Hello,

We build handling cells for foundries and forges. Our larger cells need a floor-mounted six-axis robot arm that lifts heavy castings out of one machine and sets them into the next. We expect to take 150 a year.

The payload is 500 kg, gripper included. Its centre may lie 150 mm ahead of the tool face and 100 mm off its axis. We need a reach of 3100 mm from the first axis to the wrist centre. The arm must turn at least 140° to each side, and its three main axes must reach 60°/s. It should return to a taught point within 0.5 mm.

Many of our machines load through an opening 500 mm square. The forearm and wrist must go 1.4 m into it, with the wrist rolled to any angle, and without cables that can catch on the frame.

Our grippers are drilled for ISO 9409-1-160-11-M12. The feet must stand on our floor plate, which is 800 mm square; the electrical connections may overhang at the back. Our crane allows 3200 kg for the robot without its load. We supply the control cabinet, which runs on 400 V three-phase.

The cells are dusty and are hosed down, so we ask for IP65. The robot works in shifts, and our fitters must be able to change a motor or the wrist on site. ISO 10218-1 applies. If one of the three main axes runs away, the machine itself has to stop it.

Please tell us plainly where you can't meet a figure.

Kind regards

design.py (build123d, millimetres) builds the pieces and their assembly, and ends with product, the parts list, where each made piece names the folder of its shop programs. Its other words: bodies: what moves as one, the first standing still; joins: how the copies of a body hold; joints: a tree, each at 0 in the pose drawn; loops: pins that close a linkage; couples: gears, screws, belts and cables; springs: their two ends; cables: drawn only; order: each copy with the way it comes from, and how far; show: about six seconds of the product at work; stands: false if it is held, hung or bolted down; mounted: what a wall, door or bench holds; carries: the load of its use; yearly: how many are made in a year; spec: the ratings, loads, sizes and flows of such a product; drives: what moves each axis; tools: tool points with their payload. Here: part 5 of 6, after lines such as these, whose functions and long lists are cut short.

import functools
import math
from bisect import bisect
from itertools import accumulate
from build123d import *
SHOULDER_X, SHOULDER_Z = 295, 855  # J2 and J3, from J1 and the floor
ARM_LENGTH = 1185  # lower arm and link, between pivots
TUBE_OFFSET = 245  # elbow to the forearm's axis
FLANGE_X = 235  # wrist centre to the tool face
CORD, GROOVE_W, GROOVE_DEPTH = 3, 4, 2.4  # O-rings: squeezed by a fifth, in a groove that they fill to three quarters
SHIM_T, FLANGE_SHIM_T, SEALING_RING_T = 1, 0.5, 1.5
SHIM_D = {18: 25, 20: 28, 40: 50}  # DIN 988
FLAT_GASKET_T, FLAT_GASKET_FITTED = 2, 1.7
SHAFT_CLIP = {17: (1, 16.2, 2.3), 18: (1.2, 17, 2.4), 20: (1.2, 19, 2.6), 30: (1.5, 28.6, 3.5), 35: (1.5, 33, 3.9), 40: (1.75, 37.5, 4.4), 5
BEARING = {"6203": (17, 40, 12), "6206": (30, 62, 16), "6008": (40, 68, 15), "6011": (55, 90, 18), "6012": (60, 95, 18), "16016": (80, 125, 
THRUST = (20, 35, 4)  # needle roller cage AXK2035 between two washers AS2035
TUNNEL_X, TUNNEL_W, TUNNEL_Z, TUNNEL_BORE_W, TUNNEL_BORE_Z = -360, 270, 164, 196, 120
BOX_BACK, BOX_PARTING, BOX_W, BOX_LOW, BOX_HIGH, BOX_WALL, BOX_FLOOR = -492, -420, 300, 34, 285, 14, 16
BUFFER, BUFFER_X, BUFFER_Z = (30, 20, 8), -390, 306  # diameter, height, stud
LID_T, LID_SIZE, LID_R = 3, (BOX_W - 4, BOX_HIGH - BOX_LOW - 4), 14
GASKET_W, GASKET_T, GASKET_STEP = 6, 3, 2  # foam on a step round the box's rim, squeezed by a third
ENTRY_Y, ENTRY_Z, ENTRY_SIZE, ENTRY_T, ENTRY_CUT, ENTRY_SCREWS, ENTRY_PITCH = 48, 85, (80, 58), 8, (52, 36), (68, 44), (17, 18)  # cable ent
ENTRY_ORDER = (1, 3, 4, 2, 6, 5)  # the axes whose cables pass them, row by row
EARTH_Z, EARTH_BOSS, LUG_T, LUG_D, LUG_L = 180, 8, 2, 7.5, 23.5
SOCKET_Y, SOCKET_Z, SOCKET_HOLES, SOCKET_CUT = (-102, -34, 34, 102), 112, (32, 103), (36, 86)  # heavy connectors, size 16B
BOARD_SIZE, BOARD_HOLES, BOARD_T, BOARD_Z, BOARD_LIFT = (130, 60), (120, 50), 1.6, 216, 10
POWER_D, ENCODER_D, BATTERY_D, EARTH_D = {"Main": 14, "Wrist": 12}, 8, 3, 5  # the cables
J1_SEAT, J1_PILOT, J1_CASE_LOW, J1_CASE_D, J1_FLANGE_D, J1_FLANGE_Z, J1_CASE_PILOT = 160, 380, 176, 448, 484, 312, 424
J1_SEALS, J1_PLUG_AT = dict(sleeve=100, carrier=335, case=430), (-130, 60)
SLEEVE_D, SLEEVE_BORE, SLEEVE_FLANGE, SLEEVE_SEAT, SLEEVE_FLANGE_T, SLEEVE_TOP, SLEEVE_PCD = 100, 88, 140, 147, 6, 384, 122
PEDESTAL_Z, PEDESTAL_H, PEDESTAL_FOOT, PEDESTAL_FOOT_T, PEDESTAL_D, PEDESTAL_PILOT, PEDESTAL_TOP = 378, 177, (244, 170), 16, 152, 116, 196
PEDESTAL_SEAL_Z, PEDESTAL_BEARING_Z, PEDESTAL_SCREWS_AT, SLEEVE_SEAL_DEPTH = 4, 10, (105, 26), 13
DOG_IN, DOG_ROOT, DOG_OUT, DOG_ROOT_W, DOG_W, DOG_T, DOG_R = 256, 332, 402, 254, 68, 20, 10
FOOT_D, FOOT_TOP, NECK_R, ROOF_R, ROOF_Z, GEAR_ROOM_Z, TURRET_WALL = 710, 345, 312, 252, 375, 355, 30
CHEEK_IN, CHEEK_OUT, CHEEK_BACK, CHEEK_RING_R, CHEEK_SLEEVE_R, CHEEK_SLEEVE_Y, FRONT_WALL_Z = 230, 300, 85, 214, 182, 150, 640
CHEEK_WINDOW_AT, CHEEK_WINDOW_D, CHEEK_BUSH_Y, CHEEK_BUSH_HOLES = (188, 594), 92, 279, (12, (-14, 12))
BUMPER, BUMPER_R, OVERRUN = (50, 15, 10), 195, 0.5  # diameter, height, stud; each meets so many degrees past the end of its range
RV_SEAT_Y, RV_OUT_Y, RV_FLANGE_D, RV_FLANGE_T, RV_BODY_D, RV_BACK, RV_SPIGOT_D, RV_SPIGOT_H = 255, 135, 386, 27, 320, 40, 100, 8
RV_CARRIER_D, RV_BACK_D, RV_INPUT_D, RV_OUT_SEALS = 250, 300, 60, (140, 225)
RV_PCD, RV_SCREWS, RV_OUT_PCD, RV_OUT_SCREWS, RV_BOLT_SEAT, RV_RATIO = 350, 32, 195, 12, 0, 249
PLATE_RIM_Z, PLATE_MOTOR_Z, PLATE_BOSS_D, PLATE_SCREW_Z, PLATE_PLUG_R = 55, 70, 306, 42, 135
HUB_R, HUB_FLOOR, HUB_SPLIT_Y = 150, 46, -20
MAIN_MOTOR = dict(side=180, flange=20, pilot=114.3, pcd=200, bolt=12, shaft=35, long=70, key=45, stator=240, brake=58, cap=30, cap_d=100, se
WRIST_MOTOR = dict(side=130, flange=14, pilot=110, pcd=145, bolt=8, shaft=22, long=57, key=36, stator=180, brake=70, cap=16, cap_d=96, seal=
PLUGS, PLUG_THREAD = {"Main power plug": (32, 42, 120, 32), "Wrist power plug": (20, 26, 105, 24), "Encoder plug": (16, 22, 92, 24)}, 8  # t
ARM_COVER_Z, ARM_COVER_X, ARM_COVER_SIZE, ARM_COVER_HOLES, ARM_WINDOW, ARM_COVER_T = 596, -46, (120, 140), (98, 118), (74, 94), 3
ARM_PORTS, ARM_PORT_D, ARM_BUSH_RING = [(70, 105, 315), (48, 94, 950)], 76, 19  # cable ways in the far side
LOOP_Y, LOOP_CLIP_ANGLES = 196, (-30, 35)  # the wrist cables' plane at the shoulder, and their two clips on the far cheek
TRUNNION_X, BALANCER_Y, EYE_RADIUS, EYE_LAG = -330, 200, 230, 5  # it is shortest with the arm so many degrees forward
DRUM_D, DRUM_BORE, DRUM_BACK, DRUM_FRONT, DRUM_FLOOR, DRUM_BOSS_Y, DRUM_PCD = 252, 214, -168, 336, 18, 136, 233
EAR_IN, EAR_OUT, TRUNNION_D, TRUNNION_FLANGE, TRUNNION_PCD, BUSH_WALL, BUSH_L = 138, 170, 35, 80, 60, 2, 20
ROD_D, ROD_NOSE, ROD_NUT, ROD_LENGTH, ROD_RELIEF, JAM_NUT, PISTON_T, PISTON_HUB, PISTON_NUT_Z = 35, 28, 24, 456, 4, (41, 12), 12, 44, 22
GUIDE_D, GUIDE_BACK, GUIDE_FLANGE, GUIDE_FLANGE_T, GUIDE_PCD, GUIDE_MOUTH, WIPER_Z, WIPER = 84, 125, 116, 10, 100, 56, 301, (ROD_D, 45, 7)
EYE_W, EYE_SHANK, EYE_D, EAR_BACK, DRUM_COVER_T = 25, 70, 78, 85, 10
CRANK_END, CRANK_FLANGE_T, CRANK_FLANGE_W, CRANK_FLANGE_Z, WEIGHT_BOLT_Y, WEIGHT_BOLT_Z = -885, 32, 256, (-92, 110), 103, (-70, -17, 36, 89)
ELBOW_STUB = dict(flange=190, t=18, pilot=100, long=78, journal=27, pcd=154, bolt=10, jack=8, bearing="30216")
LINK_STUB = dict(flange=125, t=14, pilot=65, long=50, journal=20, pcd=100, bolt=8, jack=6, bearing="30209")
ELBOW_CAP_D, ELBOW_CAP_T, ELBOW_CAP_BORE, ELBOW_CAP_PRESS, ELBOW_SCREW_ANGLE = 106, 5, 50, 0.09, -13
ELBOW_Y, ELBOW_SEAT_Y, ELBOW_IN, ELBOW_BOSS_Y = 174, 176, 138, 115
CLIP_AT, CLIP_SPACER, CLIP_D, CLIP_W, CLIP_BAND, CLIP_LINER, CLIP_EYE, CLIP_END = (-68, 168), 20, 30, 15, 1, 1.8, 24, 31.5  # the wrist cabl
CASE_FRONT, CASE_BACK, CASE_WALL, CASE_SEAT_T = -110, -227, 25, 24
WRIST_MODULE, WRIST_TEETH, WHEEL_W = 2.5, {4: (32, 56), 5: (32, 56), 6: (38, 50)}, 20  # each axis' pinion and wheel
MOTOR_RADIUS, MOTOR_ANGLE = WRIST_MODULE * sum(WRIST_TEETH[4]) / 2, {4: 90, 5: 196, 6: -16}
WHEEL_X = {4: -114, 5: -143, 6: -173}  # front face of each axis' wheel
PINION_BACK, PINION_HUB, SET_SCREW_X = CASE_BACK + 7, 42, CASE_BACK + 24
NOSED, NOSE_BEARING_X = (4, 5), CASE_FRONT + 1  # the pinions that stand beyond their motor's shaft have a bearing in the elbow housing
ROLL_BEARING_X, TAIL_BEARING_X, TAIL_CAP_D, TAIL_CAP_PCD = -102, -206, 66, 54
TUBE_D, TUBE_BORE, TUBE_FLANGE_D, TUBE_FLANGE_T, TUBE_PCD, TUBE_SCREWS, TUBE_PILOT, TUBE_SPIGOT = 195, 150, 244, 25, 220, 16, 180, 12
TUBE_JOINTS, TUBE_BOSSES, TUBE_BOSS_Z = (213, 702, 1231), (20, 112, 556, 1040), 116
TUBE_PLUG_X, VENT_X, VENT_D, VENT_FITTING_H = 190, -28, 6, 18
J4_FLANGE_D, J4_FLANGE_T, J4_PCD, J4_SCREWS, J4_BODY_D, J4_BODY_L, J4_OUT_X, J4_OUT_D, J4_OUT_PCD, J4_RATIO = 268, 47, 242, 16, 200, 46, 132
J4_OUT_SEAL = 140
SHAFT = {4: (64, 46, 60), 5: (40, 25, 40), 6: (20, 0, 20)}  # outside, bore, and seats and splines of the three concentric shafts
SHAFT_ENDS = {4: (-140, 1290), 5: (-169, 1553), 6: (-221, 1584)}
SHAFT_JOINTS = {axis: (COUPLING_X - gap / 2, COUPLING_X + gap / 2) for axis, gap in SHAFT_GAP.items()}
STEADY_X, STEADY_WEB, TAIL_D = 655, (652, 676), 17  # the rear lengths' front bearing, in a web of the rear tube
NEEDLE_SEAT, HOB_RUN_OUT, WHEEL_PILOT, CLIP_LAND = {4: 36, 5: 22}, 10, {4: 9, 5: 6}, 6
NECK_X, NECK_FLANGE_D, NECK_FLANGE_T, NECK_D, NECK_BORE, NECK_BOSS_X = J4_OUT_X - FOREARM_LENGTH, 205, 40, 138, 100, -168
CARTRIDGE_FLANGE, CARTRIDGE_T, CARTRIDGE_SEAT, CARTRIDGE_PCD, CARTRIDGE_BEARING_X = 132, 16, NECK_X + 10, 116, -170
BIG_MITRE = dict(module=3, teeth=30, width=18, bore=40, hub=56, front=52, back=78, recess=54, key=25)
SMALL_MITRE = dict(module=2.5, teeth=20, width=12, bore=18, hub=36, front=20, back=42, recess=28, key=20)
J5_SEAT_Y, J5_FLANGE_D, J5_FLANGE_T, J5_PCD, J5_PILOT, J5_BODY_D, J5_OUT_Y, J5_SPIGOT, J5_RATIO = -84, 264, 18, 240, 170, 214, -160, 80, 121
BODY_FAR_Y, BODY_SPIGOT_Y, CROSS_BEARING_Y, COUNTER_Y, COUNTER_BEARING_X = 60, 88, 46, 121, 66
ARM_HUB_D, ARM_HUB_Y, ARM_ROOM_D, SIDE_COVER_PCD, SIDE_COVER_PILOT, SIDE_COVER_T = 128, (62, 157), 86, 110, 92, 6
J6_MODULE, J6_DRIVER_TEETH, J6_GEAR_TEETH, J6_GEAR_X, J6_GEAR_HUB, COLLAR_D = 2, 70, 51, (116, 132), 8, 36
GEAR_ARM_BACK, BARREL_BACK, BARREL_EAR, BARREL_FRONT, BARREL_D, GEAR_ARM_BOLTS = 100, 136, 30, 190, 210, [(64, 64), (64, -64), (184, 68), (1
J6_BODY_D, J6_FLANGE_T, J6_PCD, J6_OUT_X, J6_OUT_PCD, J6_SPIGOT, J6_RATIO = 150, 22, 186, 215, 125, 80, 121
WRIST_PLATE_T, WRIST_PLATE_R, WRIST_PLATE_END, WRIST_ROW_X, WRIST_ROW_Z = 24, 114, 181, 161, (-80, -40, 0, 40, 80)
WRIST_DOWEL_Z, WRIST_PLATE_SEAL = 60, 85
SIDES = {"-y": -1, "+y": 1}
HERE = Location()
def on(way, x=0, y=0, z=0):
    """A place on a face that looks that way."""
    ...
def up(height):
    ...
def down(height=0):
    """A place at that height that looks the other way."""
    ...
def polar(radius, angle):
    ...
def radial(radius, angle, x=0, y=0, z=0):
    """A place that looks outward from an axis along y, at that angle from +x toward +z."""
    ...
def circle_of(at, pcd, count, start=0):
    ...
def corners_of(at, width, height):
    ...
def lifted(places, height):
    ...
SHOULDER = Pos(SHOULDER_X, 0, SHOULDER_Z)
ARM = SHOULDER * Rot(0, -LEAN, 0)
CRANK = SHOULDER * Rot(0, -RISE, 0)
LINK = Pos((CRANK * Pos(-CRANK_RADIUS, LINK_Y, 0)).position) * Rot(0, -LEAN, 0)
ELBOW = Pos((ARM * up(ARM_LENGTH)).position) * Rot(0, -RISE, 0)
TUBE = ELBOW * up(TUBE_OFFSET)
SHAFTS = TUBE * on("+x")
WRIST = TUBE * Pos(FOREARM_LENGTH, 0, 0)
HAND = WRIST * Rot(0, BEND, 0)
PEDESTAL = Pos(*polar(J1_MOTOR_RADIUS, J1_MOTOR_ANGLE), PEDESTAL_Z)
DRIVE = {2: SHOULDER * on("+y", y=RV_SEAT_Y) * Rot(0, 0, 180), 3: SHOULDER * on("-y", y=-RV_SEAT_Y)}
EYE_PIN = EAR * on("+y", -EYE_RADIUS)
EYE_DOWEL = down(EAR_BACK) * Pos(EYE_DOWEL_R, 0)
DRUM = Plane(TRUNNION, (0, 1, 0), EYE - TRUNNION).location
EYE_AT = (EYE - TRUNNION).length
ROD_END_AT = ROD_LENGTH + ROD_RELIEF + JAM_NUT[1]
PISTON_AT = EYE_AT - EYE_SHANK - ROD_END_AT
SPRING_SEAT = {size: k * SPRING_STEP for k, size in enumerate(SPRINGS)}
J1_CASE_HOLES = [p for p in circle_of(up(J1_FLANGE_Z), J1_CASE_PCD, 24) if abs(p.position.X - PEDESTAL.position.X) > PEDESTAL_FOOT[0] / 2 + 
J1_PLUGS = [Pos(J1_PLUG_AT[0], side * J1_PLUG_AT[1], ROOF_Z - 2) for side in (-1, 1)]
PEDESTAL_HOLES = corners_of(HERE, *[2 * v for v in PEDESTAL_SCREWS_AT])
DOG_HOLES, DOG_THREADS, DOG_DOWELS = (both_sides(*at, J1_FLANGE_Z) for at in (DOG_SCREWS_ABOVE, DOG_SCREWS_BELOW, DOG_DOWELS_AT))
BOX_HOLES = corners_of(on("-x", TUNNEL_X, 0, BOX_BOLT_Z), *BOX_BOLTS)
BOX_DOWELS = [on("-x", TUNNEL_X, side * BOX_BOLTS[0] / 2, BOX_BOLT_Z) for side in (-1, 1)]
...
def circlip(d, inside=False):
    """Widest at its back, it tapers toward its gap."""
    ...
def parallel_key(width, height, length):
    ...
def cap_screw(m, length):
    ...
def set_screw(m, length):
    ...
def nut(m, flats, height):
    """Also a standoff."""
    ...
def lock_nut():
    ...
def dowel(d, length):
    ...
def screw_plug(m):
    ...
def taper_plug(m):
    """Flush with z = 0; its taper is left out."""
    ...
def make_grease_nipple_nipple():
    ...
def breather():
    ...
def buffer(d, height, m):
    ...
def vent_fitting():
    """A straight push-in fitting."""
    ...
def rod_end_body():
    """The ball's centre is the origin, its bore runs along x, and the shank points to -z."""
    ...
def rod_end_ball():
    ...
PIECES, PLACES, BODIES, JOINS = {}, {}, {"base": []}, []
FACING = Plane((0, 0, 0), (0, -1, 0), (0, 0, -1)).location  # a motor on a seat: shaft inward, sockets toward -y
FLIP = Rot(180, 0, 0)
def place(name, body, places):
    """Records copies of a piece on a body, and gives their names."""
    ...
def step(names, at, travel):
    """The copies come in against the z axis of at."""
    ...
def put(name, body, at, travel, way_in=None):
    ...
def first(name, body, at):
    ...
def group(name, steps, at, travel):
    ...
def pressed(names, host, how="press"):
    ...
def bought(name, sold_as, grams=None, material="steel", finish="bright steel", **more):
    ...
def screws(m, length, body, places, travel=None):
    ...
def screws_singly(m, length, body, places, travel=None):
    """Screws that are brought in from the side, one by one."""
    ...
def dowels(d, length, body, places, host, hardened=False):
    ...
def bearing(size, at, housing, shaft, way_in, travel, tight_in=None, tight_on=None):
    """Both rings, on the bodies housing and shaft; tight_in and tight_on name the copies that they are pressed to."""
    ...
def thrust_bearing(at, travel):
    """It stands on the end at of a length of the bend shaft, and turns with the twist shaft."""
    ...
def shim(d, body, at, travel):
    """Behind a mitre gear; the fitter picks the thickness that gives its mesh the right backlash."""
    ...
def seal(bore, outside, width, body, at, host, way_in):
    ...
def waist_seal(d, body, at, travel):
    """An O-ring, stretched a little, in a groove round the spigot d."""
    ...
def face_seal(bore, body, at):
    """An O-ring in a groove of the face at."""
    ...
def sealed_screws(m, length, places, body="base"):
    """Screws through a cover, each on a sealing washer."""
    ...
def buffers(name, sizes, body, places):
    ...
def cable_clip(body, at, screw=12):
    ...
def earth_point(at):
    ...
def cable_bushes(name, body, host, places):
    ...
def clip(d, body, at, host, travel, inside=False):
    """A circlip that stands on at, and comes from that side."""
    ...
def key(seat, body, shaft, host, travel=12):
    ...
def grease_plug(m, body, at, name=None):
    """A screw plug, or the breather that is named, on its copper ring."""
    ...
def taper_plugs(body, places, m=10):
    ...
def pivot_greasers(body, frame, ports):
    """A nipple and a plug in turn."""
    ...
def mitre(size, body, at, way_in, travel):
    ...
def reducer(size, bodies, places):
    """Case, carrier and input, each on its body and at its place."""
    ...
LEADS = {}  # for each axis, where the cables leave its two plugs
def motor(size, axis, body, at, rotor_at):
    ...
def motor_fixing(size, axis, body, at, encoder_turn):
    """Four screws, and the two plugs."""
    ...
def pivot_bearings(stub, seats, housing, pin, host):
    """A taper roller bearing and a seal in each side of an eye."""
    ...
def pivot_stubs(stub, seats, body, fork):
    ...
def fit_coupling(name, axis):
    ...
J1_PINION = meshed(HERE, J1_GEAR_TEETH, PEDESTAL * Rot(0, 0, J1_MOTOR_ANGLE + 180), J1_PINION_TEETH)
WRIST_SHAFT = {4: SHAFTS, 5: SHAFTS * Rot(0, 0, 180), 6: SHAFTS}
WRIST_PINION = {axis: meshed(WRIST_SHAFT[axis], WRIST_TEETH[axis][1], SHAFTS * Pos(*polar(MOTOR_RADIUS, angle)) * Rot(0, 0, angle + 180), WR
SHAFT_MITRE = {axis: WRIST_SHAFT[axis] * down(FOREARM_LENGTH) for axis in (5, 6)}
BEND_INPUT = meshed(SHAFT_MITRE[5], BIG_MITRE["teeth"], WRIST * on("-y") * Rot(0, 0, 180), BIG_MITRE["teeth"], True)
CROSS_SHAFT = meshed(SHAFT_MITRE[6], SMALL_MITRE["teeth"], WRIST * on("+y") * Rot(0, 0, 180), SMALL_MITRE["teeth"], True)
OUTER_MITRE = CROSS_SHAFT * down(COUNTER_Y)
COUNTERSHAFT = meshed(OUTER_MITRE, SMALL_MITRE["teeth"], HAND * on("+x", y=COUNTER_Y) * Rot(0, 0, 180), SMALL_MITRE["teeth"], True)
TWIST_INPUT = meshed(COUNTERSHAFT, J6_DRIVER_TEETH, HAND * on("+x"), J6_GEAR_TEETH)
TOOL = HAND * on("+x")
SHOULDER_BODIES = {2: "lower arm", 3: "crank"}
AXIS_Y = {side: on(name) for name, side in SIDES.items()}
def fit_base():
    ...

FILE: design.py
def fit_turret():
    width, seat = BEARING["6011"][2], PEDESTAL * up(PEDESTAL_BEARING_Z)
    turret = [first("Turret", "turret", HERE), seal(SLEEVE_D, SLEEVE_D + 20, 12, "turret", down(GEAR_ROOM_Z + SLEEVE_SEAL_DEPTH), "Turret-1", down()), face_seal(J1_SEALS["case"], "turret", down(J1_FLANGE_Z))]
    turret += [
        dowels(16, 40, "turret", [p * FLIP for p in DOG_DOWELS], "Turret-1", hardened=True),
        put("Stop dog", "turret", up(J1_FLANGE_Z), 40, down()),
        screws(16, 50, "turret", [p * down(-DOG_T) for p in DOG_THREADS]),
        screws(16, 50, "turret", lifted(DOG_HOLES, FOOT_TOP - 2 - J1_FLANGE_Z)),
    ]
    pedestal = [
        first("Pedestal", "turret", PEDESTAL),
        waist_seal(PEDESTAL_PILOT, "turret", PEDESTAL * down(-PEDESTAL_SEAL_Z), 12),
        face_seal(MAIN_MOTOR["seal"], "turret", PEDESTAL * up(PEDESTAL_H)),
        bearing("6011", seat, "turret", "J1 rotor", down(), 50, tight_on="Turret pinion-1"),
        clip(BEARING["6011"][1], "turret", seat * FLIP, "Pedestal-1", 30, inside=True),
        put("Turret pinion", "J1 rotor", J1_PINION, 190, down()),
        clip(BEARING["6011"][0], "J1 rotor", seat * up(width), "Turret pinion-1", 170),
    ]
    steps, bolts = group("turret", turret, HERE, 100), []
    for at in lifted(J1_CASE_HOLES, ROOF_Z - 2 - J1_FLANGE_Z):  # brought in down the middle, between the cheeks
        bolts.append({"put": screws(12, 80, "turret", at)["put"], "path": [[0, 0, 95], [round(-0.6 * at.position.X), round(-0.6 * at.position.Y), 0], [0, 0, 700]]})
    return [
        *steps,
        *bolts,
        *[s for plug in J1_PLUGS for s in grease_plug(16, "turret", plug)],
        *cable_bushes("Cheek bush", "turret", "Turret-1", [on(way, CHEEK_WINDOW_AT[0], side * CHEEK_BUSH_Y, CHEEK_WINDOW_AT[1]) * Rot(0, 0, 90 + 90 * side) for way, side in SIDES.items()]),
        *group("pedestal", pedestal, HERE, 700),
        screws(12, 30, "turret", [PEDESTAL * p * up(PEDESTAL_FOOT_T) for p in PEDESTAL_HOLES]),
        put("Trunnion pin", "turret", TRUNNION_SEATS[0], 70),
    ]


def fit_turret_motor():
    at = PEDESTAL * up(PEDESTAL_H) * FACING
    return [step(motor("Main", 1, "turret", at, J1_PINION * down(PEDESTAL_H)), HERE, 600), *motor_fixing("Main", 1, "turret", at, 180)]


def fit_shoulder():
    """The J3 reducer's case is tightened last, where the bearing between the hubs and the carrier's spigot have centred it."""
    crank = [
        first("Counterweight", "crank", CRANK),
        *group("dowelled crank", [first("Crank", "crank", CRANK), dowels(16, 40, "crank", [CRANK * p * FLIP for p in WEIGHT_DOWELS], "Crank-1", hardened=True)], CRANK * on("+x"), 40),
        *screws_singly(16, 60, "crank", [CRANK * p * up(CRANK_FLANGE_T) for p in WEIGHT_HOLES], 65),
        *buffers("Shoulder buffer", BUMPER, "crank", [CRANK * CRANK_BUMPER]),
    ]
    arms = [
        first("Lower arm", "lower arm", ARM),
        *pivot_bearings(ELBOW_STUB, [ELBOW * seat for seat in ELBOW_SEATS], "lower arm", "forearm", "Lower arm-1"),
        *pivot_greasers("lower arm", ARM, ELBOW_PORTS),
        *buffers("Shoulder buffer", BUMPER, "lower arm", [ARM * at for at in ARM_BUMPERS]),
        dowels(6, 16, "lower arm", [ARM * EYE_PIN * EYE_DOWEL], "Lower arm-1"),
        put("Eye pin", "lower arm", ARM * EYE_PIN, 150, AXIS_Y[-1]),
        bearing("61840", SHOULDER * on("-y", y=HUB_SPLIT_Y), "crank", "lower arm", AXIS_Y[-1], 150, tight_on="Lower arm-1"),
        *group("crank", crank, AXIS_Y[-1], 500),
        *[face_seal(bore, body, RV_OUTPUT[axis] * up(RV_OUT_Y - RV_SEAT_Y)) for axis, body in SHOULDER_BODIES.items() for bore in RV_OUT_SEALS],
        *cable_bushes("Arm bush", "lower arm", "Lower arm-1", [ARM * on("+y", *port) for port in ARM_PORTS]),
    ]
    steps = group("arms", arms, ARM, 900)
    for axis, body in SHOULDER_BODIES.items():
        seat = DRIVE[axis]
        at = seat * up(PLATE_MOTOR_Z) * FACING
        steps += [
            step(reducer("Shoulder", ("turret", body, f"J{axis} rotor"), (seat, RV_OUTPUT[axis], seat * Rot(0, 0, -90))), seat, 220),
            screws(20, 150, body, [RV_OUTPUT[axis] * p for p in circle_of(up(RV_BOLT_SEAT), RV_OUT_PCD, RV_OUT_SCREWS)], 210),
            waist_seal(RV_BACK_D, "turret", seat * up(RV_FLANGE_T + CASE_SEAL), 40),
            put("Motor plate", "turret", seat, 60),
            screws(12, 65, "turret", [seat * p * up(PLATE_SCREW_Z) for p in RV_HOLES], 95),
            *[s for plug in PLATE_PLUGS for s in grease_plug(16, "turret", seat * plug)],
            face_seal(MAIN_MOTOR["seal"], "turret", seat * up(PLATE_MOTOR_Z)),
            step(motor("Main", axis, "turret", at, at), seat, 100),
            *motor_fixing("Main", axis, "turret", at, 180 if axis == 2 else 0),
        ]
    return steps


def fit_balancer():
    """A press holds the piston in against the springs until the cover is on."""
    piston, eye, rear = DRUM * up(PISTON_AT), DRUM * up(EYE_AT), DRUM * down(DRUM_BACK)
    bush = bought("Balancer bush", f"wrapped composite bush {ROD_D} x {ROD_D + 2 * BUSH_WALL} x {BUSH_L}", 35, "steel strip with bronze and PTFE lining", "tin-plated steel")
    bushes = lambda seats, host: [step(pressed(place(bush, "balancer", DRUM * seat * up(-BUSH_L)), host), DRUM * seat, 70) for seat in seats]
    wiper = bought("Rod wiper", "metal-cased rod wiper {} x {} x {}, nbr".format(*WIPER), 10, "rubber NBR", "black rubber")
    jam_nut = bought("Jam nut", f"thin hexagon nut M{ROD_NOSE} x 1.5, steel, {JAM_NUT[0]} across flats", 78, finish="zinc steel", threads=female([up(JAM_NUT[1])], ROD_NOSE, JAM_NUT[1], 1.5))
    sold_as, thread = "rod end GIHR 35, M28 x 1.5, with spherical plain bearing", female([down(-EYE_SHANK)], ROD_NOSE, 30, 1.5)
    guide = [first("Rod guide", "balancer", DRUM), *bushes([down(GUIDE_BACK + 1), up(WIPER_Z - 1)], "Rod guide-1"), step(pressed(place(wiper, "balancer", DRUM * down(WIPER_Z + WIPER[2])), "Rod guide-1"), DRUM, 60)]
    rod = [first("Balancer rod", "balancer rod", piston), put("Piston", "balancer rod", piston, 70, piston * FLIP), put(bought("Lock nut", f"ISO7040 M{ROD_NUT}"), "balancer rod", piston * down(PISTON_NUT_Z), 40)]
    drum = [
        first("Drum", "balancer", DRUM),
        *bushes(DRUM_SEATS, "Drum-1"),
        *group("rod guide", guide, DRUM, 230),
        screws(6, 16, "balancer", [DRUM * p * up(GUIDE_FLANGE_T - 6.5) for p in GUIDE_HOLES], 30),
        *[put(f"{size.title()} spring", "balancer", piston * up(seat), 500, rear) for size, seat in SPRING_SEAT.items()],
        *group("piston rod", rod, rear, 620),
        put(jam_nut, "balancer rod", piston * up(ROD_END_AT - JAM_NUT[1]), 50),
        step(place(bought("Rod end body", sold_as, 680, threads=thread), "balancer rod", eye) + place(bought("Rod end ball", sold_as, 120, "bearing steel", "chrome"), "lower arm", eye), eye, 40),
        put("Drum cover", "balancer", rear, 20),
        screws(6, 12, "balancer", [DRUM * p * up(DRUM_COVER_T - 6.5) for p in DRUM_HOLES], 25),
        *grease_plug(12, "balancer", rear * up(DRUM_COVER_T)),
    ]
    steps = group("balancer", drum, rear, 700)
    steps[-1]["aside"] = {"Eye pin-1": [0, -33, 0], "Trunnion pin-1": [0, -23, 0]}
    steps += [clip(TRUNNION_D, "lower arm", ARM * EYE_PIN * up(BALANCER_Y + EYE_W / 2), "Eye pin-1", 10), put("Trunnion pin", "turret", TRUNNION_SEATS[1], 70)]
    return steps + [screws(8, 16, "turret", circle_of(seat * up(3.5), TRUNNION_PCD, 4, 45), 26) for seat in TRUNNION_SEATS]


def fit_link():
    eyes = [frame * seat for frame in (CRANK, ELBOW) for seat in FORK_SEATS]
    link = [first("Link", "link", LINK), *pivot_bearings(LINK_STUB, eyes[:2], "link", "crank", "Link-1"), *pivot_bearings(LINK_STUB, eyes[2:], "link", "forearm", "Link-1"), *pivot_greasers("link", LINK, EYE_PORTS)]
    return [*group("link", link, ARM, 300), *pivot_stubs(LINK_STUB, eyes[:2], "crank", "Crank-1")]


def fit_rear_shafts():
    """The three rear lengths, one in another on their needle bearings, with their couplings."""
    back, (roll, bend) = SHAFTS * FLIP, (WRIST_SHAFT[axis] for axis in (4, 5))
    needles = lambda size, axis, host: [
        bearing(size, SHAFTS * up(SHAFT_ENDS[axis][0] + NEEDLE_SEAT[axis] - BEARING[size][2]), f"J{axis} shaft", f"J{axis + 1} shaft", back, 50, tight_in=host),
        bearing(size, SHAFTS * up(SHAFT_JOINTS[axis][0] - NEEDLE_SEAT[axis]), f"J{axis} shaft", f"J{axis + 1} shaft", SHAFTS, 50, tight_in=host),
    ]
    inner = [
        first("Bend shaft rear", "J5 shaft", bend),
        *needles("HK2016", 5, "Bend shaft rear-1"),
        put("Twist shaft rear", "J6 shaft", SHAFTS, 1000),
        thrust_bearing(SHAFTS * up(SHAFT_JOINTS[5][0]), 40),
        clip(SHAFT[6][0], "J6 shaft", SHAFTS * up(SHAFT_JOINTS[5][0] + THRUST[2] + THRUST_PLAY), "Twist shaft rear-1", 40),
        *fit_coupling("Twist", 6),
        *fit_coupling("Bend", 5),
    ]
    return [
        first("Roll shaft rear", "J4 shaft", roll),
        *needles("HK4020", 4, "Roll shaft rear-1"),
        bearing("6012", SHAFTS * up(STEADY_X), "forearm", "J4 shaft", SHAFTS, 70, tight_on="Roll shaft rear-1"),
        *group("inner shafts", inner, SHAFTS, 1000),
        *fit_coupling("Roll", 4),
    ]


def fit_tube(k, name, host):
    tube = [first(name, "forearm", TUBE), waist_seal(TUBE_PILOT, "forearm", SHAFTS * down(TUBE_JOINTS[k] - TUBE_SPIGOT / 2), 20)]
    return [dowels(8, 20, "forearm", [TUBE * TUBE_DOWELS[k]], host), *group(name.lower(), tube, SHAFTS, 700), *screws_singly(12, 45, "forearm", [TUBE * p * up(TUBE_FLANGE_T) for p in TUBE_HOLES[k]])]


def fit_forearm():
    back, shaft = SHAFTS * FLIP, SHAFTS * up(ROLL_BEARING_X)
    steps = [
        first("Elbow housing", "forearm", ELBOW),
        dowels(12, 30, "forearm", [ELBOW * p * FLIP for p in LEVER_DOWELS], "Elbow housing-1"),
        put("Lever", "forearm", ELBOW, 40, back),
        *screws_singly(16, 60, "forearm", [ELBOW * p * up(30) for p in LEVER_HOLES], 65),
        dowels(8, 20, "forearm", [ELBOW * p for p in CASE_DOWEL_HOLES], "Elbow housing-1"),
        *fit_tube(0, "Rear tube", "Elbow housing-1"),
        *group("rear shafts", fit_rear_shafts(), SHAFTS, 950),
        bearing("6012", shaft, "forearm", "J4 shaft", back, 140, tight_on="Roll shaft rear-1"),
        clip(BEARING["6012"][1], "forearm", shaft * FLIP, "Elbow housing-1", 140, inside=True),
        put("Roll wheel", "J4 shaft", SHAFTS * up(WHEEL_X[4] - WHEEL_W), 140, back),
        clip(SHAFT[4][2], "J4 shaft", SHAFTS * down(WHEEL_X[4] - WHEEL_W), "Roll shaft rear-1", 100),
        clip(SHAFT[5][2], "J5 shaft", SHAFTS * down(WHEEL_X[5] + SHAFT_CLIP[SHAFT[5][2]][0]), "Bend shaft rear-1", 90),
        put("Bend wheel", "J5 shaft", WRIST_SHAFT[5] * up(WHEEL_X[5] - WHEEL_W), 100, back),
        clip(SHAFT[5][2], "J5 shaft", SHAFTS * down(WHEEL_X[5] - WHEEL_W), "Bend shaft rear-1", 70),
        thrust_bearing(SHAFTS * down(SHAFT_ENDS[5][0]), 60),
        key("twist rear", "J6 shaft", SHAFTS, "Twist shaft rear-1"),
        put("Twist wheel", "J6 shaft", SHAFTS * up(WHEEL_X[6] - WHEEL_W), 70, back),
        *fit_tube(1, "Front tube", "Rear tube-1"),
        put("Roll shaft front", "J4 shaft", SHAFTS, 480),
        *group("roll reducer", [{"put": reducer("Roll", ("forearm", "wrist", "J4 shaft"), [SHAFTS] * 3)}, waist_seal(J4_BODY_D, "forearm", SHAFTS * down(TUBE_JOINTS[2] - CASE_SEAL), 50)], SHAFTS, 130),
        screws(10, 55, "forearm", [SHAFTS * p * up(J4_FLANGE_T - 12) for p in J4_HOLES], 120),
        clip(SHAFT[4][2], "J4 shaft", SHAFTS * up(SHAFT_ENDS[4][1]), "Roll shaft front-1", 60),
        *taper_plugs("forearm", [SHAFTS * p for p in J4_PORTS]),
        *taper_plugs("forearm", [TUBE * TUBE_PLUG]),
        put(bought("Vent fitting", f"straight push-in fitting M10x1, for {VENT_D} mm tube", 12, "brass", "chrome", threads=male(10, 1, 8)), "forearm", TUBE * TUBE_VENT, 15),
        *fit_gear_case(),
    ]
    steps = [*group("forearm", steps, ELBOW, 300), *pivot_stubs(ELBOW_STUB, [ELBOW * seat for seat in ELBOW_SEATS], "forearm", "Elbow housing-1"), *pivot_stubs(LINK_STUB, [ELBOW * seat for seat in FORK_SEATS], "forearm", "Lever-1")]
    for k, seat in enumerate(ELBOW_SEATS):
        steps.append(step(pressed(place("Elbow cap", "forearm", ELBOW * seat * up(ELBOW_STUB["t"] - ELBOW_CAP_T)), f"Elbow stub-{k + 1}"), ELBOW * seat, 30))
    return steps


def fit_gear_case():
    back, tail, cap = SHAFTS * FLIP, TAIL_BEARING_X - BEARING["6203"][2], TUBE * on("-x", CASE_BACK)
    return [
        put("Gear case", "forearm", TUBE, 130, back),
        screws(10, 120, "forearm", [ELBOW * p * up(CASE_FRONT - CASE_BACK - 11) for p in CASE_HOLES], 140),
        bearing("6203", SHAFTS * up(tail), "forearm", "J6 shaft", back, 40),
        clip(TAIL_D, "J6 shaft", SHAFTS * down(tail), "Twist shaft rear-1", 30),
        *group("tail cap", [first("Tail cap", "forearm", cap), waist_seal(BEARING["6203"][1], "forearm", cap * down(-GROOVE_W), 12)], cap, 20),
        screws(5, 16, "forearm", [TUBE * p * up(SIDE_COVER_T) for p in TAIL_CAP_HOLES]),
        *grease_plug(12, "forearm", TUBE * CASE_DRAIN),
        *grease_plug(12, "forearm", TUBE * CASE_PLUG, bought("Breather", f"breather plug M12x1.5 with membrane filter and a side port for {VENT_D} mm tube", 45, finish="zinc steel", threads=male(12, 1.5, 10))),
    ]


def mitre_on(size, seat, body, shaft, at, host, shim_bore=None):
    """Shim, key, gear and circlip on a shaft's end; at is the gear's place."""
    gear = BIG_MITRE if size == "Large" else SMALL_MITRE
    behind = shim(shim_bore or gear["bore"], body, at * down(gear["back"] + SHIM_T), 60)
    return [behind, key(seat, body, shaft, host, 5), mitre(size, body, at, at * FLIP, 60), clip(gear["bore"], body, at * down(gear["front"]), host, 40)]


def fit_wrist_shafts():
    """The front lengths of the bend and twist shafts in their cartridge, which alone sets their mitre gears along the axis."""
    back, bend, neck, width, (tail, nose) = SHAFTS * FLIP, WRIST_SHAFT[5], WRIST * on("+x"), BEARING["6008"][2], (SHAFT_JOINTS[5][1], SHAFT_ENDS[5][1])
    return [
        first("Bend shaft front", "J5 shaft", bend),
        bearing("HK2016", SHAFTS * up(tail + NEEDLE_SEAT[5] - BEARING["HK2016"][2]), "J5 shaft", "J6 shaft", back, 40, tight_in="Bend shaft front-1"),
        bearing("HK2016", SHAFTS * up(nose - NOSE_SEAT), "J5 shaft", "J6 shaft", SHAFTS, 40, tight_in="Bend shaft front-1"),
        clip(SHAFT[5][0], "J5 shaft", neck * down(CARTRIDGE_BEARING_X), "Bend shaft front-1", 650),
        bearing("6008", neck * up(CARTRIDGE_BEARING_X), "wrist", "J5 shaft", SHAFTS, 170, tight_on="Bend shaft front-1"),
        put("Pinion cartridge", "wrist", neck, 290),
        bearing("6008", neck * up(-BIG_MITRE["back"] - SHIM_T - width), "wrist", "J5 shaft", SHAFTS, 90, tight_on="Bend shaft front-1"),
        *mitre_on("Large", "bend front", "J5 shaft", bend, SHAFT_MITRE[5], "Bend shaft front-1"),
        put("Twist shaft front", "J6 shaft", SHAFTS, 830),
        thrust_bearing(SHAFTS * down(tail), 40),
        clip(SHAFT[6][0], "J6 shaft", SHAFTS * down(tail - THRUST[2] - THRUST_PLAY), "Twist shaft front-1", 40),
        thrust_bearing(SHAFTS * up(nose), 40),
        *mitre_on("Small", "twist front", "J6 shaft", SHAFTS, SHAFT_MITRE[6], "Twist shaft front-1", SHAFT[6][0]),
    ]


def bearing_pair(at, housing, shaft, host):
    return [bearing("6206", at * up(k * BEARING["6206"][2]), housing, shaft, at, 90, tight_on=host) for k in range(2)]

def fit_wrist():
    near, far, seat, (_, cup, width) = WRIST * on("-y"), WRIST * on("+y"), WRIST * J5_SEAT, BEARING["6206"]
    steps = [first("Wrist body", "wrist", WRIST), face_seal(J4_OUT_SEAL, "wrist", WRIST * on("-x", NECK_X)), *taper_plugs("wrist", [WRIST * p for p in NECK_PORTS]), *group("wrist shafts", fit_wrist_shafts(), SHAFTS * FLIP, 300), screws(6, 20, "wrist", [WRIST * p * up(CARTRIDGE_T - 7) for p in CARTRIDGE_HOLES], 35)]
    bend = [{"put": reducer("Bend", ("wrist", "hand", "J5 input"), (seat, HAND * J5_SEAT, BEND_INPUT))}, waist_seal(J5_PILOT, "wrist", seat * down(-CASE_SEAL), 20), *mitre_on("Large", "bend input", "J5 input", BEND_INPUT, BEND_INPUT, "Bend reducer input-1")]
    steps += [*group("bend reducer", bend, near, 80), screws(10, 35, "wrist", [seat * p * up(J5_FLANGE_T) for p in J5_HOLES], 70)]
    cross = [first("Cross shaft", "cross shaft", CROSS_SHAFT), *mitre_on("Small", "mitre", "cross shaft", CROSS_SHAFT, CROSS_SHAFT, "Cross shaft-1"), *bearing_pair(far * up(CROSS_BEARING_Y), "wrist", "cross shaft", "Cross shaft-1")]
    steps += [*group("cross shaft", cross, far, 90), clip(cup, "wrist", far * up(CROSS_BEARING_Y + 2 * width), "Wrist body-1", 40, inside=True), *mitre_on("Small", "outer mitre", "cross shaft", CROSS_SHAFT, OUTER_MITRE, "Cross shaft-1")]
    bore, outside, thick = BEARING["16016"]
    arm = [
        first("Gear arm", "hand", HAND),
        bearing("16016", far * up(BODY_SPIGOT_Y - 1 - thick), "hand", "wrist", near, 40, tight_in="Gear arm-1"),
        seal(bore, outside, 10, "hand", far * up(ARM_HUB_Y[0] + 0.5), "Gear arm-1", near),
    ]
    counter = [first("Countershaft", "countershaft", COUNTERSHAFT), *mitre_on("Small", "mitre", "countershaft", COUNTERSHAFT, COUNTERSHAFT, "Countershaft-1"), *bearing_pair(COUNTERSHAFT * up(COUNTER_BEARING_X), "hand", "countershaft", "Countershaft-1")]
    counter.append(key("counter", "countershaft", COUNTERSHAFT, "Countershaft-1"))
    steps += [
        *group("gear arm", arm, far, 230),
        *group("countershaft", counter, TOOL, 140),
        clip(cup, "hand", COUNTERSHAFT * up(COUNTER_BEARING_X + 2 * width), "Gear arm-1", 60, inside=True),
        put("Counter gear", "countershaft", COUNTERSHAFT * up(J6_GEAR_X[0]), 60),
        clip(BEARING["6206"][0], "countershaft", COUNTERSHAFT * up(J6_GEAR_X[1]), "Countershaft-1", 20),
    ]
    twist = [
        {"put": reducer("Twist", ("hand", "flange", "J6 input"), (TOOL, TOOL, TWIST_INPUT))},
        waist_seal(J6_BODY_D, "hand", TOOL * down(BARREL_FRONT - CASE_SEAL), 50),
        put("Flange gear", "J6 input", TWIST_INPUT * up(J6_GEAR_X[0]), 50, TOOL * FLIP),
        clip(BEARING["6206"][0], "J6 input", TWIST_INPUT * down(J6_GEAR_X[0]), "Twist reducer input-1", 20),
    ]
    cover, plate = HAND * on("+y", y=ARM_HUB_Y[1]), HAND * on("-y", y=J5_OUT_Y)
    side = [first("Side cover", "hand", cover), waist_seal(SIDE_COVER_PILOT, "hand", cover * down(-GROOVE_W), 20)]
    return steps + [
        dowels(6, 16, "hand", [HAND * p * FLIP for p in BARREL_DOWELS], "Gear arm-1"),
        put("Barrel", "hand", HAND, 40, TOOL),
        screws(10, 50, "hand", [HAND * p * up(BARREL_EAR) for p in BARREL_HOLES], 85),
        dowels(10, 30, "hand", [HAND * p for p in ROW_DOWELS], "Barrel-1", hardened=True),
        *group("wrist plate", [first("Wrist plate", "hand", plate), face_seal(WRIST_PLATE_SEAL, "hand", plate * FLIP)], plate, 30),
        *[screws(m, 30, "hand", [HAND * J5_SEAT * p * up(WRIST_PLATE_T - m - 1) for p in places], 50) for m, places in PLATE_HOLES.items()],
        screws(12, 30, "hand", [HAND * p * up(WRIST_PLATE_T - 13) for p in ROW_HOLES], 50),
        *grease_plug(12, "hand", plate * up(WRIST_PLATE_T - 2)),
        *group("twist reducer", twist, TOOL, 100),
        screws(8, 30, "hand", [TOOL * p * up(J6_FLANGE_T - 8) for p in J6_HOLES], 50),
        *taper_plugs("hand", [HAND * p for p in BARREL_PORTS]),
        *taper_plugs("flange", [TOOL * J6_PORT]),
        put("Tool flange", "flange", TOOL, 20),
        screws(10, 25, "flange", [TOOL * p * up(FLANGE_X - J6_OUT_X - 11) for p in J6_OUT_HOLES], 45),
        *group("side cover", side, cover, 30),
        screws(6, 16, "hand", [HAND * p * up(SIDE_COVER_T) for p in SIDE_COVER_HOLES]),
        *taper_plugs("hand", [cover * p for p in SIDE_PORTS]),
    ]


def fit_wrist_drive():
    """The wrist goes on squarely, while its flange is turned until the splines drop in; then the three motors."""
    back = SHAFTS * FLIP
    steps = [*group("wrist", fit_wrist(), SHAFTS, 600), *screws_singly(12, 60, "wrist", [SHAFTS * p * up(NECK_FLANGE_T) for p in J4_OUT_HOLES], 65)]
    for axis, name in ((4, "Roll"), (5, "Bend"), (6, "Twist")):
        pinion, body = WRIST_PINION[axis], f"J{axis} rotor"
        at = SHAFTS * Pos(*polar(MOTOR_RADIUS, MOTOR_ANGLE[axis]), CASE_BACK) * Rot(0, 0, 180 if axis == 5 else 0)
        unit = [
            {"put": motor("Wrist", axis, "forearm", at, pinion * up(CASE_BACK))},
            put(f"{name} pinion", body, pinion * up(WHEEL_X[axis] - WHEEL_W - 1), 70),
            put(bought("Set screw M6x10", "ISO4026 M6x10"), body, pinion * on("-x", -WRIST_MOTOR["shaft"] / 2 - 10, 0, SET_SCREW_X), 20),
        ]
        if axis in NOSED:
            unit.append(bearing("6008", pinion * up(NOSE_BEARING_X), "forearm", body, pinion, 25, tight_on=f"{name} pinion-1"))
        steps += [face_seal(WRIST_MOTOR["seal"], "forearm", TUBE * MOTOR_SEATS[axis]), *group(f"J{axis} motor", unit, back, 150), *motor_fixing("Wrist", axis, "forearm", at, 90)]
    return steps


def fit_covers():
    back, arm_cover, hatch = on("-x"), ARM * ARM_COVER_SEAT * up(FLAT_GASKET_FITTED), HATCH * up(FLAT_GASKET_FITTED)
    sold_as = "heavy rectangular connector, size 16B, IP65, keyed, frame for four modules, 630 V 70 A"
    standoff = bought("Standoff M3x10", "brass spacer M3 x 10, hexagonal, tapped through", 1.8, "brass", "brass", threads=female([up(BOARD_LIFT)], 3, BOARD_LIFT))
    posts = corners_of(BOARD * up(-BOARD_LIFT), *BOARD_HOLES)
    panel = [first("Connector lid", "base", LID)]
    for at in SOCKETS:
        names = place(bought("Connector socket", sold_as, 350, "aluminium A380", "#9aa0a8 paint"), "base", at) + place(bought("Connector hood", sold_as, 420, "aluminium A380", "#9aa0a8 paint"), "base", at)
        panel += [step(names, at, 30), *sealed_screws(4, 12, corners_of(at * up(4), *SOCKET_HOLES)), put(bought("Nut M4", "ISO4032 M4"), "base", corners_of(at * down(-LID_T), *SOCKET_HOLES), 20)]
    battery = [
        first("Battery cover", "base", hatch),
        put(standoff, "base", posts, 20),
        *sealed_screws(3, 8, [p * down(-LID_T) for p in posts]),
        put("Battery board", "base", BOARD, 20),
        screws(3, 6, "base", corners_of(BOARD * up(BOARD_T), *BOARD_HOLES)),
    ]
    box = [first("Connector box", "base", HERE), *earth_point(BOX_EARTH)]
    for name, at in zip(("Power entry", "Encoder entry"), ENTRIES):
        box += [put(bought(name, f"split cable entry plate, size 6, IP65, with inserts for six {name.split()[0].lower()} cables", 45, "pa6", "black plastic"), "base", at, 20), screws(5, 14, "base", corners_of(at * up(ENTRY_T), *ENTRY_SCREWS))]
    return [
        put(bought("Clip spacer", f"aluminium round spacer M6 x {CLIP_SPACER}, plain, outside 12", 4.3, "aluminium 6061-T6", "aluminium"), "forearm", ELBOW * CLIP_SEAT, 20),
        *cable_clip("forearm", ELBOW * CLIP_SEAT * up(CLIP_SPACER), 35),
        *cable_clip("lower arm", ARM * ARM_CLIP),
        *[s for at in CHEEK_CLIPS for s in cable_clip("turret", at)],
        put("Arm gasket", "lower arm", ARM * ARM_COVER_SEAT, 20),
        put("Arm cover", "lower arm", arm_cover, 20),
        *sealed_screws(6, 16, corners_of(arm_cover * up(ARM_COVER_T), *ARM_COVER_HOLES), "lower arm"),
        *earth_point(BASE_EARTH),
        dowels(16, 40, "base", BOX_DOWELS, "Base-1", hardened=True),
        *group("connector box", box, back, 60),
        screws(16, 40, "base", lifted(BOX_HOLES, BOX_FLOOR - 2), 170),
        *buffers("Stop buffer", BUFFER, "base", BUFFERS),
        put("Lid gasket", "base", LID * up(-GASKET_STEP), 20),
        *group("lid", panel, back, 60),
        *sealed_screws(6, 16, lifted(LID_HOLES, LID_T)),
        put("Battery gasket", "base", HATCH, 20),
        *group("battery", battery, back, 60),
        *sealed_screws(4, 10, [hatch * p * up(LID_T) for p in HATCH_HOLES]),
    ]


ORDER = [*fit_base(), *fit_turret(), *fit_shoulder(), *fit_link(), *fit_turret_motor(), *fit_balancer(), *fit_forearm(), *fit_wrist_drive(), *fit_covers()]


# ---------------------------------------------------------------- Cables
BEND_RADIUS = 3.3  # in diameters
SLEEVE_ORDER, SLEEVE_START, SLEEVE_RING = (4, 5, 6, 2, 1, 3), 30, 29  # round the cable sleeve, each axis with its two cables
TWIST_TOP = 560  # from the tunnel up to here the cables stand free, and J1 twists them by 350 degrees a metre at most; they are robot cables for 360
TUNNEL_LOW, TUNNEL_STEP = 45, 11  # the cables cross at levels of their own
ARM_ANGLES = (300, 0, 60, 240, 180, 120)  # of the six wrist cables round their bundle
BATTERY_HEADERS = [(18 * k - 45, -18) for k in range(6)]


def spots(body, frame, *points):
    return [(body, (frame * Pos(*p)).position) for p in points]


def cable(d, corners, finish="#8d939b rubber"):
    """Straight runs between corners (body, place), each corner rounded; one that lies in line only keeps the run straight there."""
    tidy = lambda v: [round(c, 3) for c in v]
    through = [[corners[0][0], tidy(corners[0][1]), tidy((corners[1][1] - corners[0][1]).normalized())]]
    for (_, before), (body, here), (_, after) in zip(corners, corners[1:], corners[2:]):
        a, b = here - before, after - here
        back = max(BEND_RADIUS * d * math.tan(math.radians(a.get_angle(b)) / 2), 0.42 * min(a.length, b.length))
        through += [[body, tidy(here + run.normalized() * reach), tidy(run.normalized())] for run, reach in (((a, -back), (b, back)) if a.get_angle(b) > 0.1 else ((a, 0),))]
    through.append([corners[-1][0], tidy(corners[-1][1]), tidy((corners[-1][1] - corners[-2][1]).normalized())])
    return {"d": d, "finish": finish, "through": through}


def base_run(axis, kind):
    """From a connector through its entry plate and the tunnel, and up the sleeve, in which it twists. kind: 0 power, 1 encoder."""
    x, y = polar(SLEEVE_RING, 60 * SLEEVE_ORDER.index(axis) + 30 * kind + SLEEVE_START)
    side, (u, v), low = 2 * kind - 1, ENTRY_HOLES[ENTRY_ORDER.index(axis)], TUNNEL_LOW + TUNNEL_STEP * math.degrees(math.acos(x / SLEEVE_RING)) / 30
    start, entry = (SOCKET_Y[3] + 0.6 * u if kind else SOCKET_Y[ENTRY_ORDER.index(axis) % 3], SOCKET_Z - 17 + 1.5 * v), (side * ENTRY_Y + u, ENTRY_Z + v)
    tunnel = [(BOX_BACK - LID_T + 16, *start), (-455, *start), (-400, *entry), (TUNNEL_X, *entry), (-325, *entry), (-265, entry[0], low), (-130, y, low), (x, y, low), (x, y, SLEEVE_SEAT + 50)]
    return spots("base", HERE, *tunnel) + spots("turret", HERE, (x, y, TWIST_TOP - 0.7 * (x + (-y if axis in (1, 3) else y))))


def window_run(axis, kind):
    """Out of a cheek's window to a main motor."""
    side = 1 if axis == 2 else -1
    x, z = CHEEK_WINDOW_AT[0] + CHEEK_BUSH_HOLES[0] * (-1 if axis == 1 else 1), CHEEK_WINDOW_AT[1] + CHEEK_BUSH_HOLES[1][kind]
    outside = {(1, 0): [(x, -302, z), (x - 12, -375, z - 30), (40, -375, 580)], (1, 1): [(x, -345, z), (62, -335, z + 20)], 0: [(x, side * 370, z)], 1: [(x, side * 390, z)]}
    return spots("turret", HERE, (x, side * 170, z), (x, side * CHEEK_BUSH_Y, z), *outside[(axis, kind) if axis == 1 else kind])


def arm_run(axis, kind):
    """Through two clips on the far cheek's sleeve, back in a rolling loop to a clip on the lower arm, up inside it, and past the elbow to a wrist motor."""
    k = 2 * (axis - 4) + kind
    (u, v), (a, b), (low, high) = polar(ARM_BUSH_RING, ARM_ANGLES[k]), polar((7, 11.2)[kind], ARM_ANGLES[k]), ARM_PORTS  # in a bush, and packed tight in a clip
    (start, end), y, radius = LOOP_CLIP_ANGLES, LOOP_Y + a, CHEEK_SLEEVE_R + CLIP_AXIS.position.Z - b
    corner = lambda angle, half: tuple(radial(radius / math.cos(math.radians(half)), angle, SHOULDER_X, y, SHOULDER_Z).position)
    half = (end - start) / 4
    ring = [(215 + b, 120 + a, 545 + b), corner(start - 4 * half, 2 * half), *[corner(start + n * half, half) for n in (-1, 1, 3)], corner(end + 2 * half, 2 * half)]
    loop = [(-92 - b, y, 222 - b), (-92 - b, y, low[2] + b), (0, y, low[2] + b), (low[0] + u, y, low[2] + b)]
    arm = [*loop, *[(low[0] + u, at, low[2] + v) for at in (low[1] + 20, low[1], v)], *[(high[0] + u, at, high[2] - v) for at in (v, high[1], 222 + v)], (10 + u, 222 + v, ARM_LENGTH - 70)]
    clip = [(CLIP_AT[0] + CLIP_EYE + a, ELBOW_Y - 2 + CLIP_SPACER + CLIP_AXIS.position.Z + b, CLIP_AT[1] + rise - TUBE_OFFSET) for rise in (-30, 0, 40)]
    rise = 14 * kind
    loops = {
        4: [(-150, 222 + rise, 110), (-190, 130 + rise, 205 + rise), (-280 - rise, 90 + rise, 205 + rise)],
        5: [(-225 - rise, 222 + rise, 100), (-330 - rise, 130, 194), (-330 - rise, -100, 194), (-325 - rise, -160 - rise, 90), (-150, -205 - rise, 95 - rise)],
        6: [],
    }
    return spots("turret", HERE, *ring) + spots("lower arm", ARM, *arm) + spots("forearm", TUBE, (-40 + u, 222 + v, 40 - TUBE_OFFSET), *clip, *loops[axis])


def harness():
    cables = []
    for axis, leads in LEADS.items():
        for kind, lead in enumerate(leads):
            straight = {1: (66, 30), 2: (66, 36), 3: (66, 36), 4: (60, 60), 5: (205, 205), 6: (190, 190)}[axis][kind]
            end = spots("turret" if axis < 4 else "forearm", lead, (0, 0, straight), (0, 0, 0))
            cables.append(cable((POWER_D["Main" if axis < 4 else "Wrist"], ENCODER_D)[kind], base_run(axis, kind) + (window_run if axis < 4 else arm_run)(axis, kind) + end))
    for k, (u, v) in enumerate(BATTERY_HEADERS):
        socket = spots("base", HERE, *[(x, SOCKET_Y[3] + 5 * k - 12, SOCKET_Z + 30 + 1.6 * k) for x in (BOX_BACK + 80, BOX_BACK - LID_T + 16)])
        cables.append(cable(BATTERY_D, spots("base", BOARD, (u, v, BOARD_T), (u, v, 80)) + socket, "red rubber"))  # long enough to draw the cover off
    vent = spots("forearm", TUBE, (CASE_PLUG.position.X + 11, 0, CASE_PLUG.position.Z + 23), (VENT_X - 45, 0, CASE_PLUG.position.Z + 23), (VENT_X, 0, 165), (VENT_X, 0, TUBE_D / 2 + VENT_FITTING_H))
    cables.append(cable(VENT_D, vent, "#3d9bf5 plastic"))  # the forearm's tubes breathe through the gear case's breather
    start = (SOCKET_Y[0], SOCKET_Z + 34)
    earth = spots("base", HERE, (BOX_BACK - LID_T + 16, *start), (-430, *start)) + spots("base", BOX_EARTH, (LUG_L + 40, 0, LUG_D / 2), (LUG_L, 0, LUG_D / 2))
    return [*cables, cable(EARTH_D, earth, "#7fae2a rubber")]


def copies(name, piece):
    return [at * piece for at in PLACES[name]]


if __name__ == "__main__":
    assembly = Compound(children=[
        *copies("Base", make_base()),  # Base
        *copies("O-ring 100x3", o_ring(100)),  # O-ring 100x3
        *copies("O-ring 335x3", o_ring(335)),  # O-ring 335x3
        *copies("Cable sleeve", make_cable_sleeve()),  # Cable sleeve
        *copies("Cap screw M6x16", cap_screw(6, 16)),  # Cap screw M6x16
        *copies("Cable liner", make_cable_liner()),  # Cable liner
        *copies("Taper plug M16", taper_plug(16)),  # Taper plug M16
        *copies("Turret reducer case", turret_reducer_case()),  # Turret reducer case
        *copies("Turret reducer carrier", turret_reducer_carrier()),  # Turret reducer carrier
        *copies("Turret reducer input", turret_reducer_input()),  # Turret reducer input
        *copies("Cap screw M16x160", cap_screw(16, 160)),  # Cap screw M16x160
        *copies("Centre gear", make_centre_gear()),  # Centre gear
        *copies("Cap screw M8x25", cap_screw(8, 25)),  # Cap screw M8x25
        *copies("Turret", make_turret()),  # Turret
        *copies("Shaft seal 100x120", lip_seal(100, 120, 12)),  # Shaft seal 100x120
        *copies("O-ring 430x3", o_ring(430)),  # O-ring 430x3
        *copies("Dowel 16x40", dowel(16, 40)),  # Dowel 16x40
        *copies("Stop dog", make_stop_dog()),  # Stop dog
        *copies("Cap screw M16x50", cap_screw(16, 50)),  # Cap screw M16x50
        *copies("Pedestal", make_pedestal()),  # Pedestal
        *copies("O-ring 111x3", o_ring(111)),  # O-ring 111x3
        *copies("O-ring 125x3", o_ring(125)),  # O-ring 125x3
        *copies("Bearing 6011 outer ring", outer_ring("6011")),  # Bearing 6011 outer ring
        *copies("Bearing 6011 inner ring", inner_ring("6011")),  # Bearing 6011 inner ring
        *copies("Bore circlip 90", circlip(90, inside=True)),  # Bore circlip 90
        *copies("Turret pinion", make_turret_pinion()),  # Turret pinion
        *copies("Shaft circlip 55", circlip(55)),  # Shaft circlip 55
        *copies("Cap screw M12x80", cap_screw(12, 80)),  # Cap screw M12x80
        *copies("Sealing ring M16", washer(16.2, 20, SEALING_RING_T)),  # Sealing ring M16
        *copies("Screw plug M16", screw_plug(16)),  # Screw plug M16
        *copies("Cheek bush", make_cheek_bush()),  # Cheek bush
        *copies("Cap screw M12x30", cap_screw(12, 30)),  # Cap screw M12x30
        *copies("Trunnion pin", make_trunnion_pin()),  # Trunnion pin
        *copies("Counterweight", make_counterweight()),  # Counterweight
        *copies("Crank", make_crank()),  # Crank
        *copies("Cap screw M16x60", cap_screw(16, 60)),  # Cap screw M16x60
        *copies("Shoulder buffer", buffer(*BUMPER)),  # Shoulder buffer
        *copies("Lower arm", make_lower_arm()),  # Lower arm
        *copies("Bearing 30216 outer ring", outer_ring("30216")),  # Bearing 30216 outer ring
        *copies("Bearing 30216 inner ring", inner_ring("30216")),  # Bearing 30216 inner ring
        *copies("Shaft seal 100x140", lip_seal(100, 140, 12)),  # Shaft seal 100x140
        *copies("Grease nipple", make_grease_nipple_nipple()),  # Grease nipple
        *copies("Taper plug M10", taper_plug(10)),  # Taper plug M10
        *copies("Eye pin", make_eye_pin()),  # Eye pin
        *copies("Bearing 61840 outer ring", outer_ring("61840")),  # Bearing 61840 outer ring
        *copies("Bearing 61840 inner ring", inner_ring("61840")),  # Bearing 61840 inner ring
        *copies("O-ring 140x3", o_ring(140)),  # O-ring 140x3
        *copies("O-ring 225x3", o_ring(225)),  # O-ring 225x3
        *copies("Arm bush", make_arm_bush()),  # Arm bush
        *copies("Shoulder reducer case", shoulder_reducer_case()),  # Shoulder reducer case
        *copies("Shoulder reducer carrier", shoulder_reducer_carrier()),  # Shoulder reducer carrier
        *copies("Shoulder reducer input", shoulder_reducer_input()),  # Shoulder reducer input
        *copies("Cap screw M20x150", cap_screw(20, 150)),  # Cap screw M20x150
        *copies("O-ring 295x3", o_ring(295)),  # O-ring 295x3
        *copies("Motor plate", make_motor_plate()),  # Motor plate
        *copies("Cap screw M12x65", cap_screw(12, 65)),  # Cap screw M12x65
        *copies("Main motor stator", motor_stator(MAIN_MOTOR)),  # Main motor stator
        *copies("Main motor rotor", motor_rotor(MAIN_MOTOR)),  # Main motor rotor
        *copies("Main motor brake", motor_brake(MAIN_MOTOR)),  # Main motor brake
        *copies("Main motor encoder", motor_encoder(MAIN_MOTOR)),  # Main motor encoder
        *copies("Cap screw M12x35", cap_screw(12, 35)),  # Cap screw M12x35
        *copies("Main power plug", angled_plug(*PLUGS["Main power plug"])),  # Main power plug
        *copies("Encoder plug", angled_plug(*PLUGS["Encoder plug"])),  # Encoder plug
        *copies("Link", make_link()),  # Link
        *copies("Bearing 30209 outer ring", outer_ring("30209")),  # Bearing 30209 outer ring
        *copies("Bearing 30209 inner ring", inner_ring("30209")),  # Bearing 30209 inner ring
        *copies("Shaft seal 65x85", lip_seal(65, 85, 10)),  # Shaft seal 65x85
        *copies("Link stub", make_link_stub()),  # Link stub
        *copies("Link shim", make_link_shim()),  # Link shim
        *copies("Cap screw M8x20", cap_screw(8, 20)),  # Cap screw M8x20
        *copies("Rod guide", make_rod_guide()),  # Rod guide
        *copies("Balancer bush", wrapped_bush(ROD_D, ROD_D + 2 * BUSH_WALL, BUSH_L)),  # Balancer bush
        *copies("Rod wiper", lip_seal(*WIPER)),  # Rod wiper
        *copies("Balancer rod", make_balancer_rod()),  # Balancer rod
        *copies("Piston", make_piston()),  # Piston
        *copies("Lock nut", lock_nut()),  # Lock nut
        *copies("Drum", make_drum()),  # Drum
        *copies("Outer spring", make_outer_spring()),  # Outer spring
        *copies("Middle spring", make_middle_spring()),  # Middle spring
        *copies("Inner spring", make_inner_spring()),  # Inner spring
        *copies("Jam nut", nut(ROD_NOSE, *JAM_NUT)),  # Jam nut
        *copies("Rod end body", rod_end_body()),  # Rod end body
        *copies("Rod end ball", rod_end_ball()),  # Rod end ball
        *copies("Drum cover", make_drum_cover()),  # Drum cover
        *copies("Cap screw M6x12", cap_screw(6, 12)),  # Cap screw M6x12
        *copies("Sealing ring M12", washer(12.2, 16, SEALING_RING_T)),  # Sealing ring M12
        *copies("Screw plug M12", screw_plug(12)),  # Screw plug M12
        *copies("Shaft circlip 35", circlip(35)),  # Shaft circlip 35
        *copies("Cap screw M8x16", cap_screw(8, 16)),  # Cap screw M8x16
        *copies("Elbow housing", make_elbow_housing()),  # Elbow housing
        *copies("Dowel 12x30", dowel(12, 30)),  # Dowel 12x30
        *copies("Lever", make_lever()),  # Lever
        *copies("Dowel 8x20", dowel(8, 20)),  # Dowel 8x20
        *copies("Rear tube", make_rear_tube()),  # Rear tube
        *copies("O-ring 175x3", o_ring(175)),  # O-ring 175x3
        *copies("Cap screw M12x45", cap_screw(12, 45)),  # Cap screw M12x45
        *copies("Bend shaft rear", make_bend_shaft_rear()),  # Bend shaft rear
        *copies("Bearing HK2016 outer ring", outer_ring("HK2016")),  # Bearing HK2016 outer ring
        *copies("Bearing HK2016 inner ring", inner_ring("HK2016")),  # Bearing HK2016 inner ring
        *copies("Twist shaft rear", make_twist_shaft_rear()),  # Twist shaft rear
        *copies("Thrust washer", thrust_washer(*THRUST)),  # Thrust washer
        *copies("Thrust cage", thrust_cage(*THRUST)),  # Thrust cage
        *copies("Shaft circlip 20", circlip(20)),  # Shaft circlip 20

        *copies("Twist coupling", make_twist_coupling()),  # Twist coupling
        *copies("Set screw M5x6", set_screw(5, 6)),  # Set screw M5x6
        *copies("Bend coupling", make_bend_coupling()),  # Bend coupling
        *copies("Roll shaft rear", make_roll_shaft_rear()),  # Roll shaft rear
        *copies("Bearing HK4020 outer ring", outer_ring("HK4020")),  # Bearing HK4020 outer ring
        *copies("Bearing HK4020 inner ring", inner_ring("HK4020")),  # Bearing HK4020 inner ring
        *copies("Bearing 6012 outer ring", outer_ring("6012")),  # Bearing 6012 outer ring
        *copies("Bearing 6012 inner ring", inner_ring("6012")),  # Bearing 6012 inner ring
        *copies("Roll coupling", make_roll_coupling()),  # Roll coupling
        *copies("Bore circlip 95", circlip(95, inside=True)),  # Bore circlip 95
        *copies("Roll wheel", make_roll_wheel()),  # Roll wheel
        *copies("Shaft circlip 60", circlip(60)),  # Shaft circlip 60
        *copies("Shaft circlip 40", circlip(40)),  # Shaft circlip 40
        *copies("Bend wheel", make_bend_wheel()),  # Bend wheel
        *copies("Key 5x5x25", parallel_key(5, 5, 25)),  # Key 5x5x25
        *copies("Twist wheel", make_twist_wheel()),  # Twist wheel
        *copies("Front tube", make_front_tube()),  # Front tube
        *copies("Roll shaft front", make_roll_shaft_front()),  # Roll shaft front
        *copies("Roll reducer case", roll_reducer_case()),  # Roll reducer case
        *copies("Roll reducer carrier", roll_reducer_carrier()),  # Roll reducer carrier
        *copies("Roll reducer input", roll_reducer_input()),  # Roll reducer input
        *copies("O-ring 195x3", o_ring(195)),  # O-ring 195x3
        *copies("Cap screw M10x55", cap_screw(10, 55)),  # Cap screw M10x55
        *copies("Vent fitting", vent_fitting()),  # Vent fitting
        *copies("Gear case", make_gear_case()),  # Gear case
        *copies("Cap screw M10x120", cap_screw(10, 120)),  # Cap screw M10x120
        *copies("Bearing 6203 outer ring", outer_ring("6203")),  # Bearing 6203 outer ring
        *copies("Bearing 6203 inner ring", inner_ring("6203")),  # Bearing 6203 inner ring
        *copies("Shaft circlip 17", circlip(17)),  # Shaft circlip 17
        *copies("Tail cap", make_tail_cap()),  # Tail cap
        *copies("O-ring 35x3", o_ring(35)),  # O-ring 35x3
        *copies("Cap screw M5x16", cap_screw(5, 16)),  # Cap screw M5x16
        *copies("Breather", breather()),  # Breather
        *copies("Elbow stub", make_elbow_stub()),  # Elbow stub
        *copies("Elbow shim", make_elbow_shim()),  # Elbow shim
        *copies("Cap screw M10x25", cap_screw(10, 25)),  # Cap screw M10x25
        *copies("Elbow cap", make_elbow_cap()),  # Elbow cap
        *copies("Wrist body", make_wrist_body()),  # Wrist body
        *copies("Bend shaft front", make_bend_shaft_front()),  # Bend shaft front
        *copies("Bearing 6008 outer ring", outer_ring("6008")),  # Bearing 6008 outer ring
        *copies("Bearing 6008 inner ring", inner_ring("6008")),  # Bearing 6008 inner ring
        *copies("Pinion cartridge", make_pinion_cartridge()),  # Pinion cartridge
        *copies("Shim ring 40", washer(40, SHIM_D[40], SHIM_T)),  # Shim ring 40
        *copies("Key 12x8x25", parallel_key(12, 8, 25)),  # Key 12x8x25
        *copies("Large mitre gear", mitre_gear(BIG_MITRE)),  # Large mitre gear
        *copies("Twist shaft front", make_twist_shaft_front()),  # Twist shaft front
        *copies("Shim ring 20", washer(20, SHIM_D[20], SHIM_T)),  # Shim ring 20
        *copies("Key 6x6x20", parallel_key(6, 6, 20)),  # Key 6x6x20
        *copies("Small mitre gear", mitre_gear(SMALL_MITRE)),  # Small mitre gear
        *copies("Shaft circlip 18", circlip(18)),  # Shaft circlip 18
        *copies("Cap screw M6x20", cap_screw(6, 20)),  # Cap screw M6x20
        *copies("Bend reducer case", bend_reducer_case()),  # Bend reducer case
        *copies("Bend reducer carrier", bend_reducer_carrier()),  # Bend reducer carrier
        *copies("Bend reducer input", bend_reducer_input()),  # Bend reducer input
        *copies("O-ring 165x3", o_ring(165)),  # O-ring 165x3
        *copies("Cap screw M10x35", cap_screw(10, 35)),  # Cap screw M10x35
        *copies("Cross shaft", make_cross_shaft()),  # Cross shaft
        *copies("Shim ring 18", washer(18, SHIM_D[18], SHIM_T)),  # Shim ring 18
        *copies("Bearing 6206 outer ring", outer_ring("6206")),  # Bearing 6206 outer ring
        *copies("Bearing 6206 inner ring", inner_ring("6206")),  # Bearing 6206 inner ring
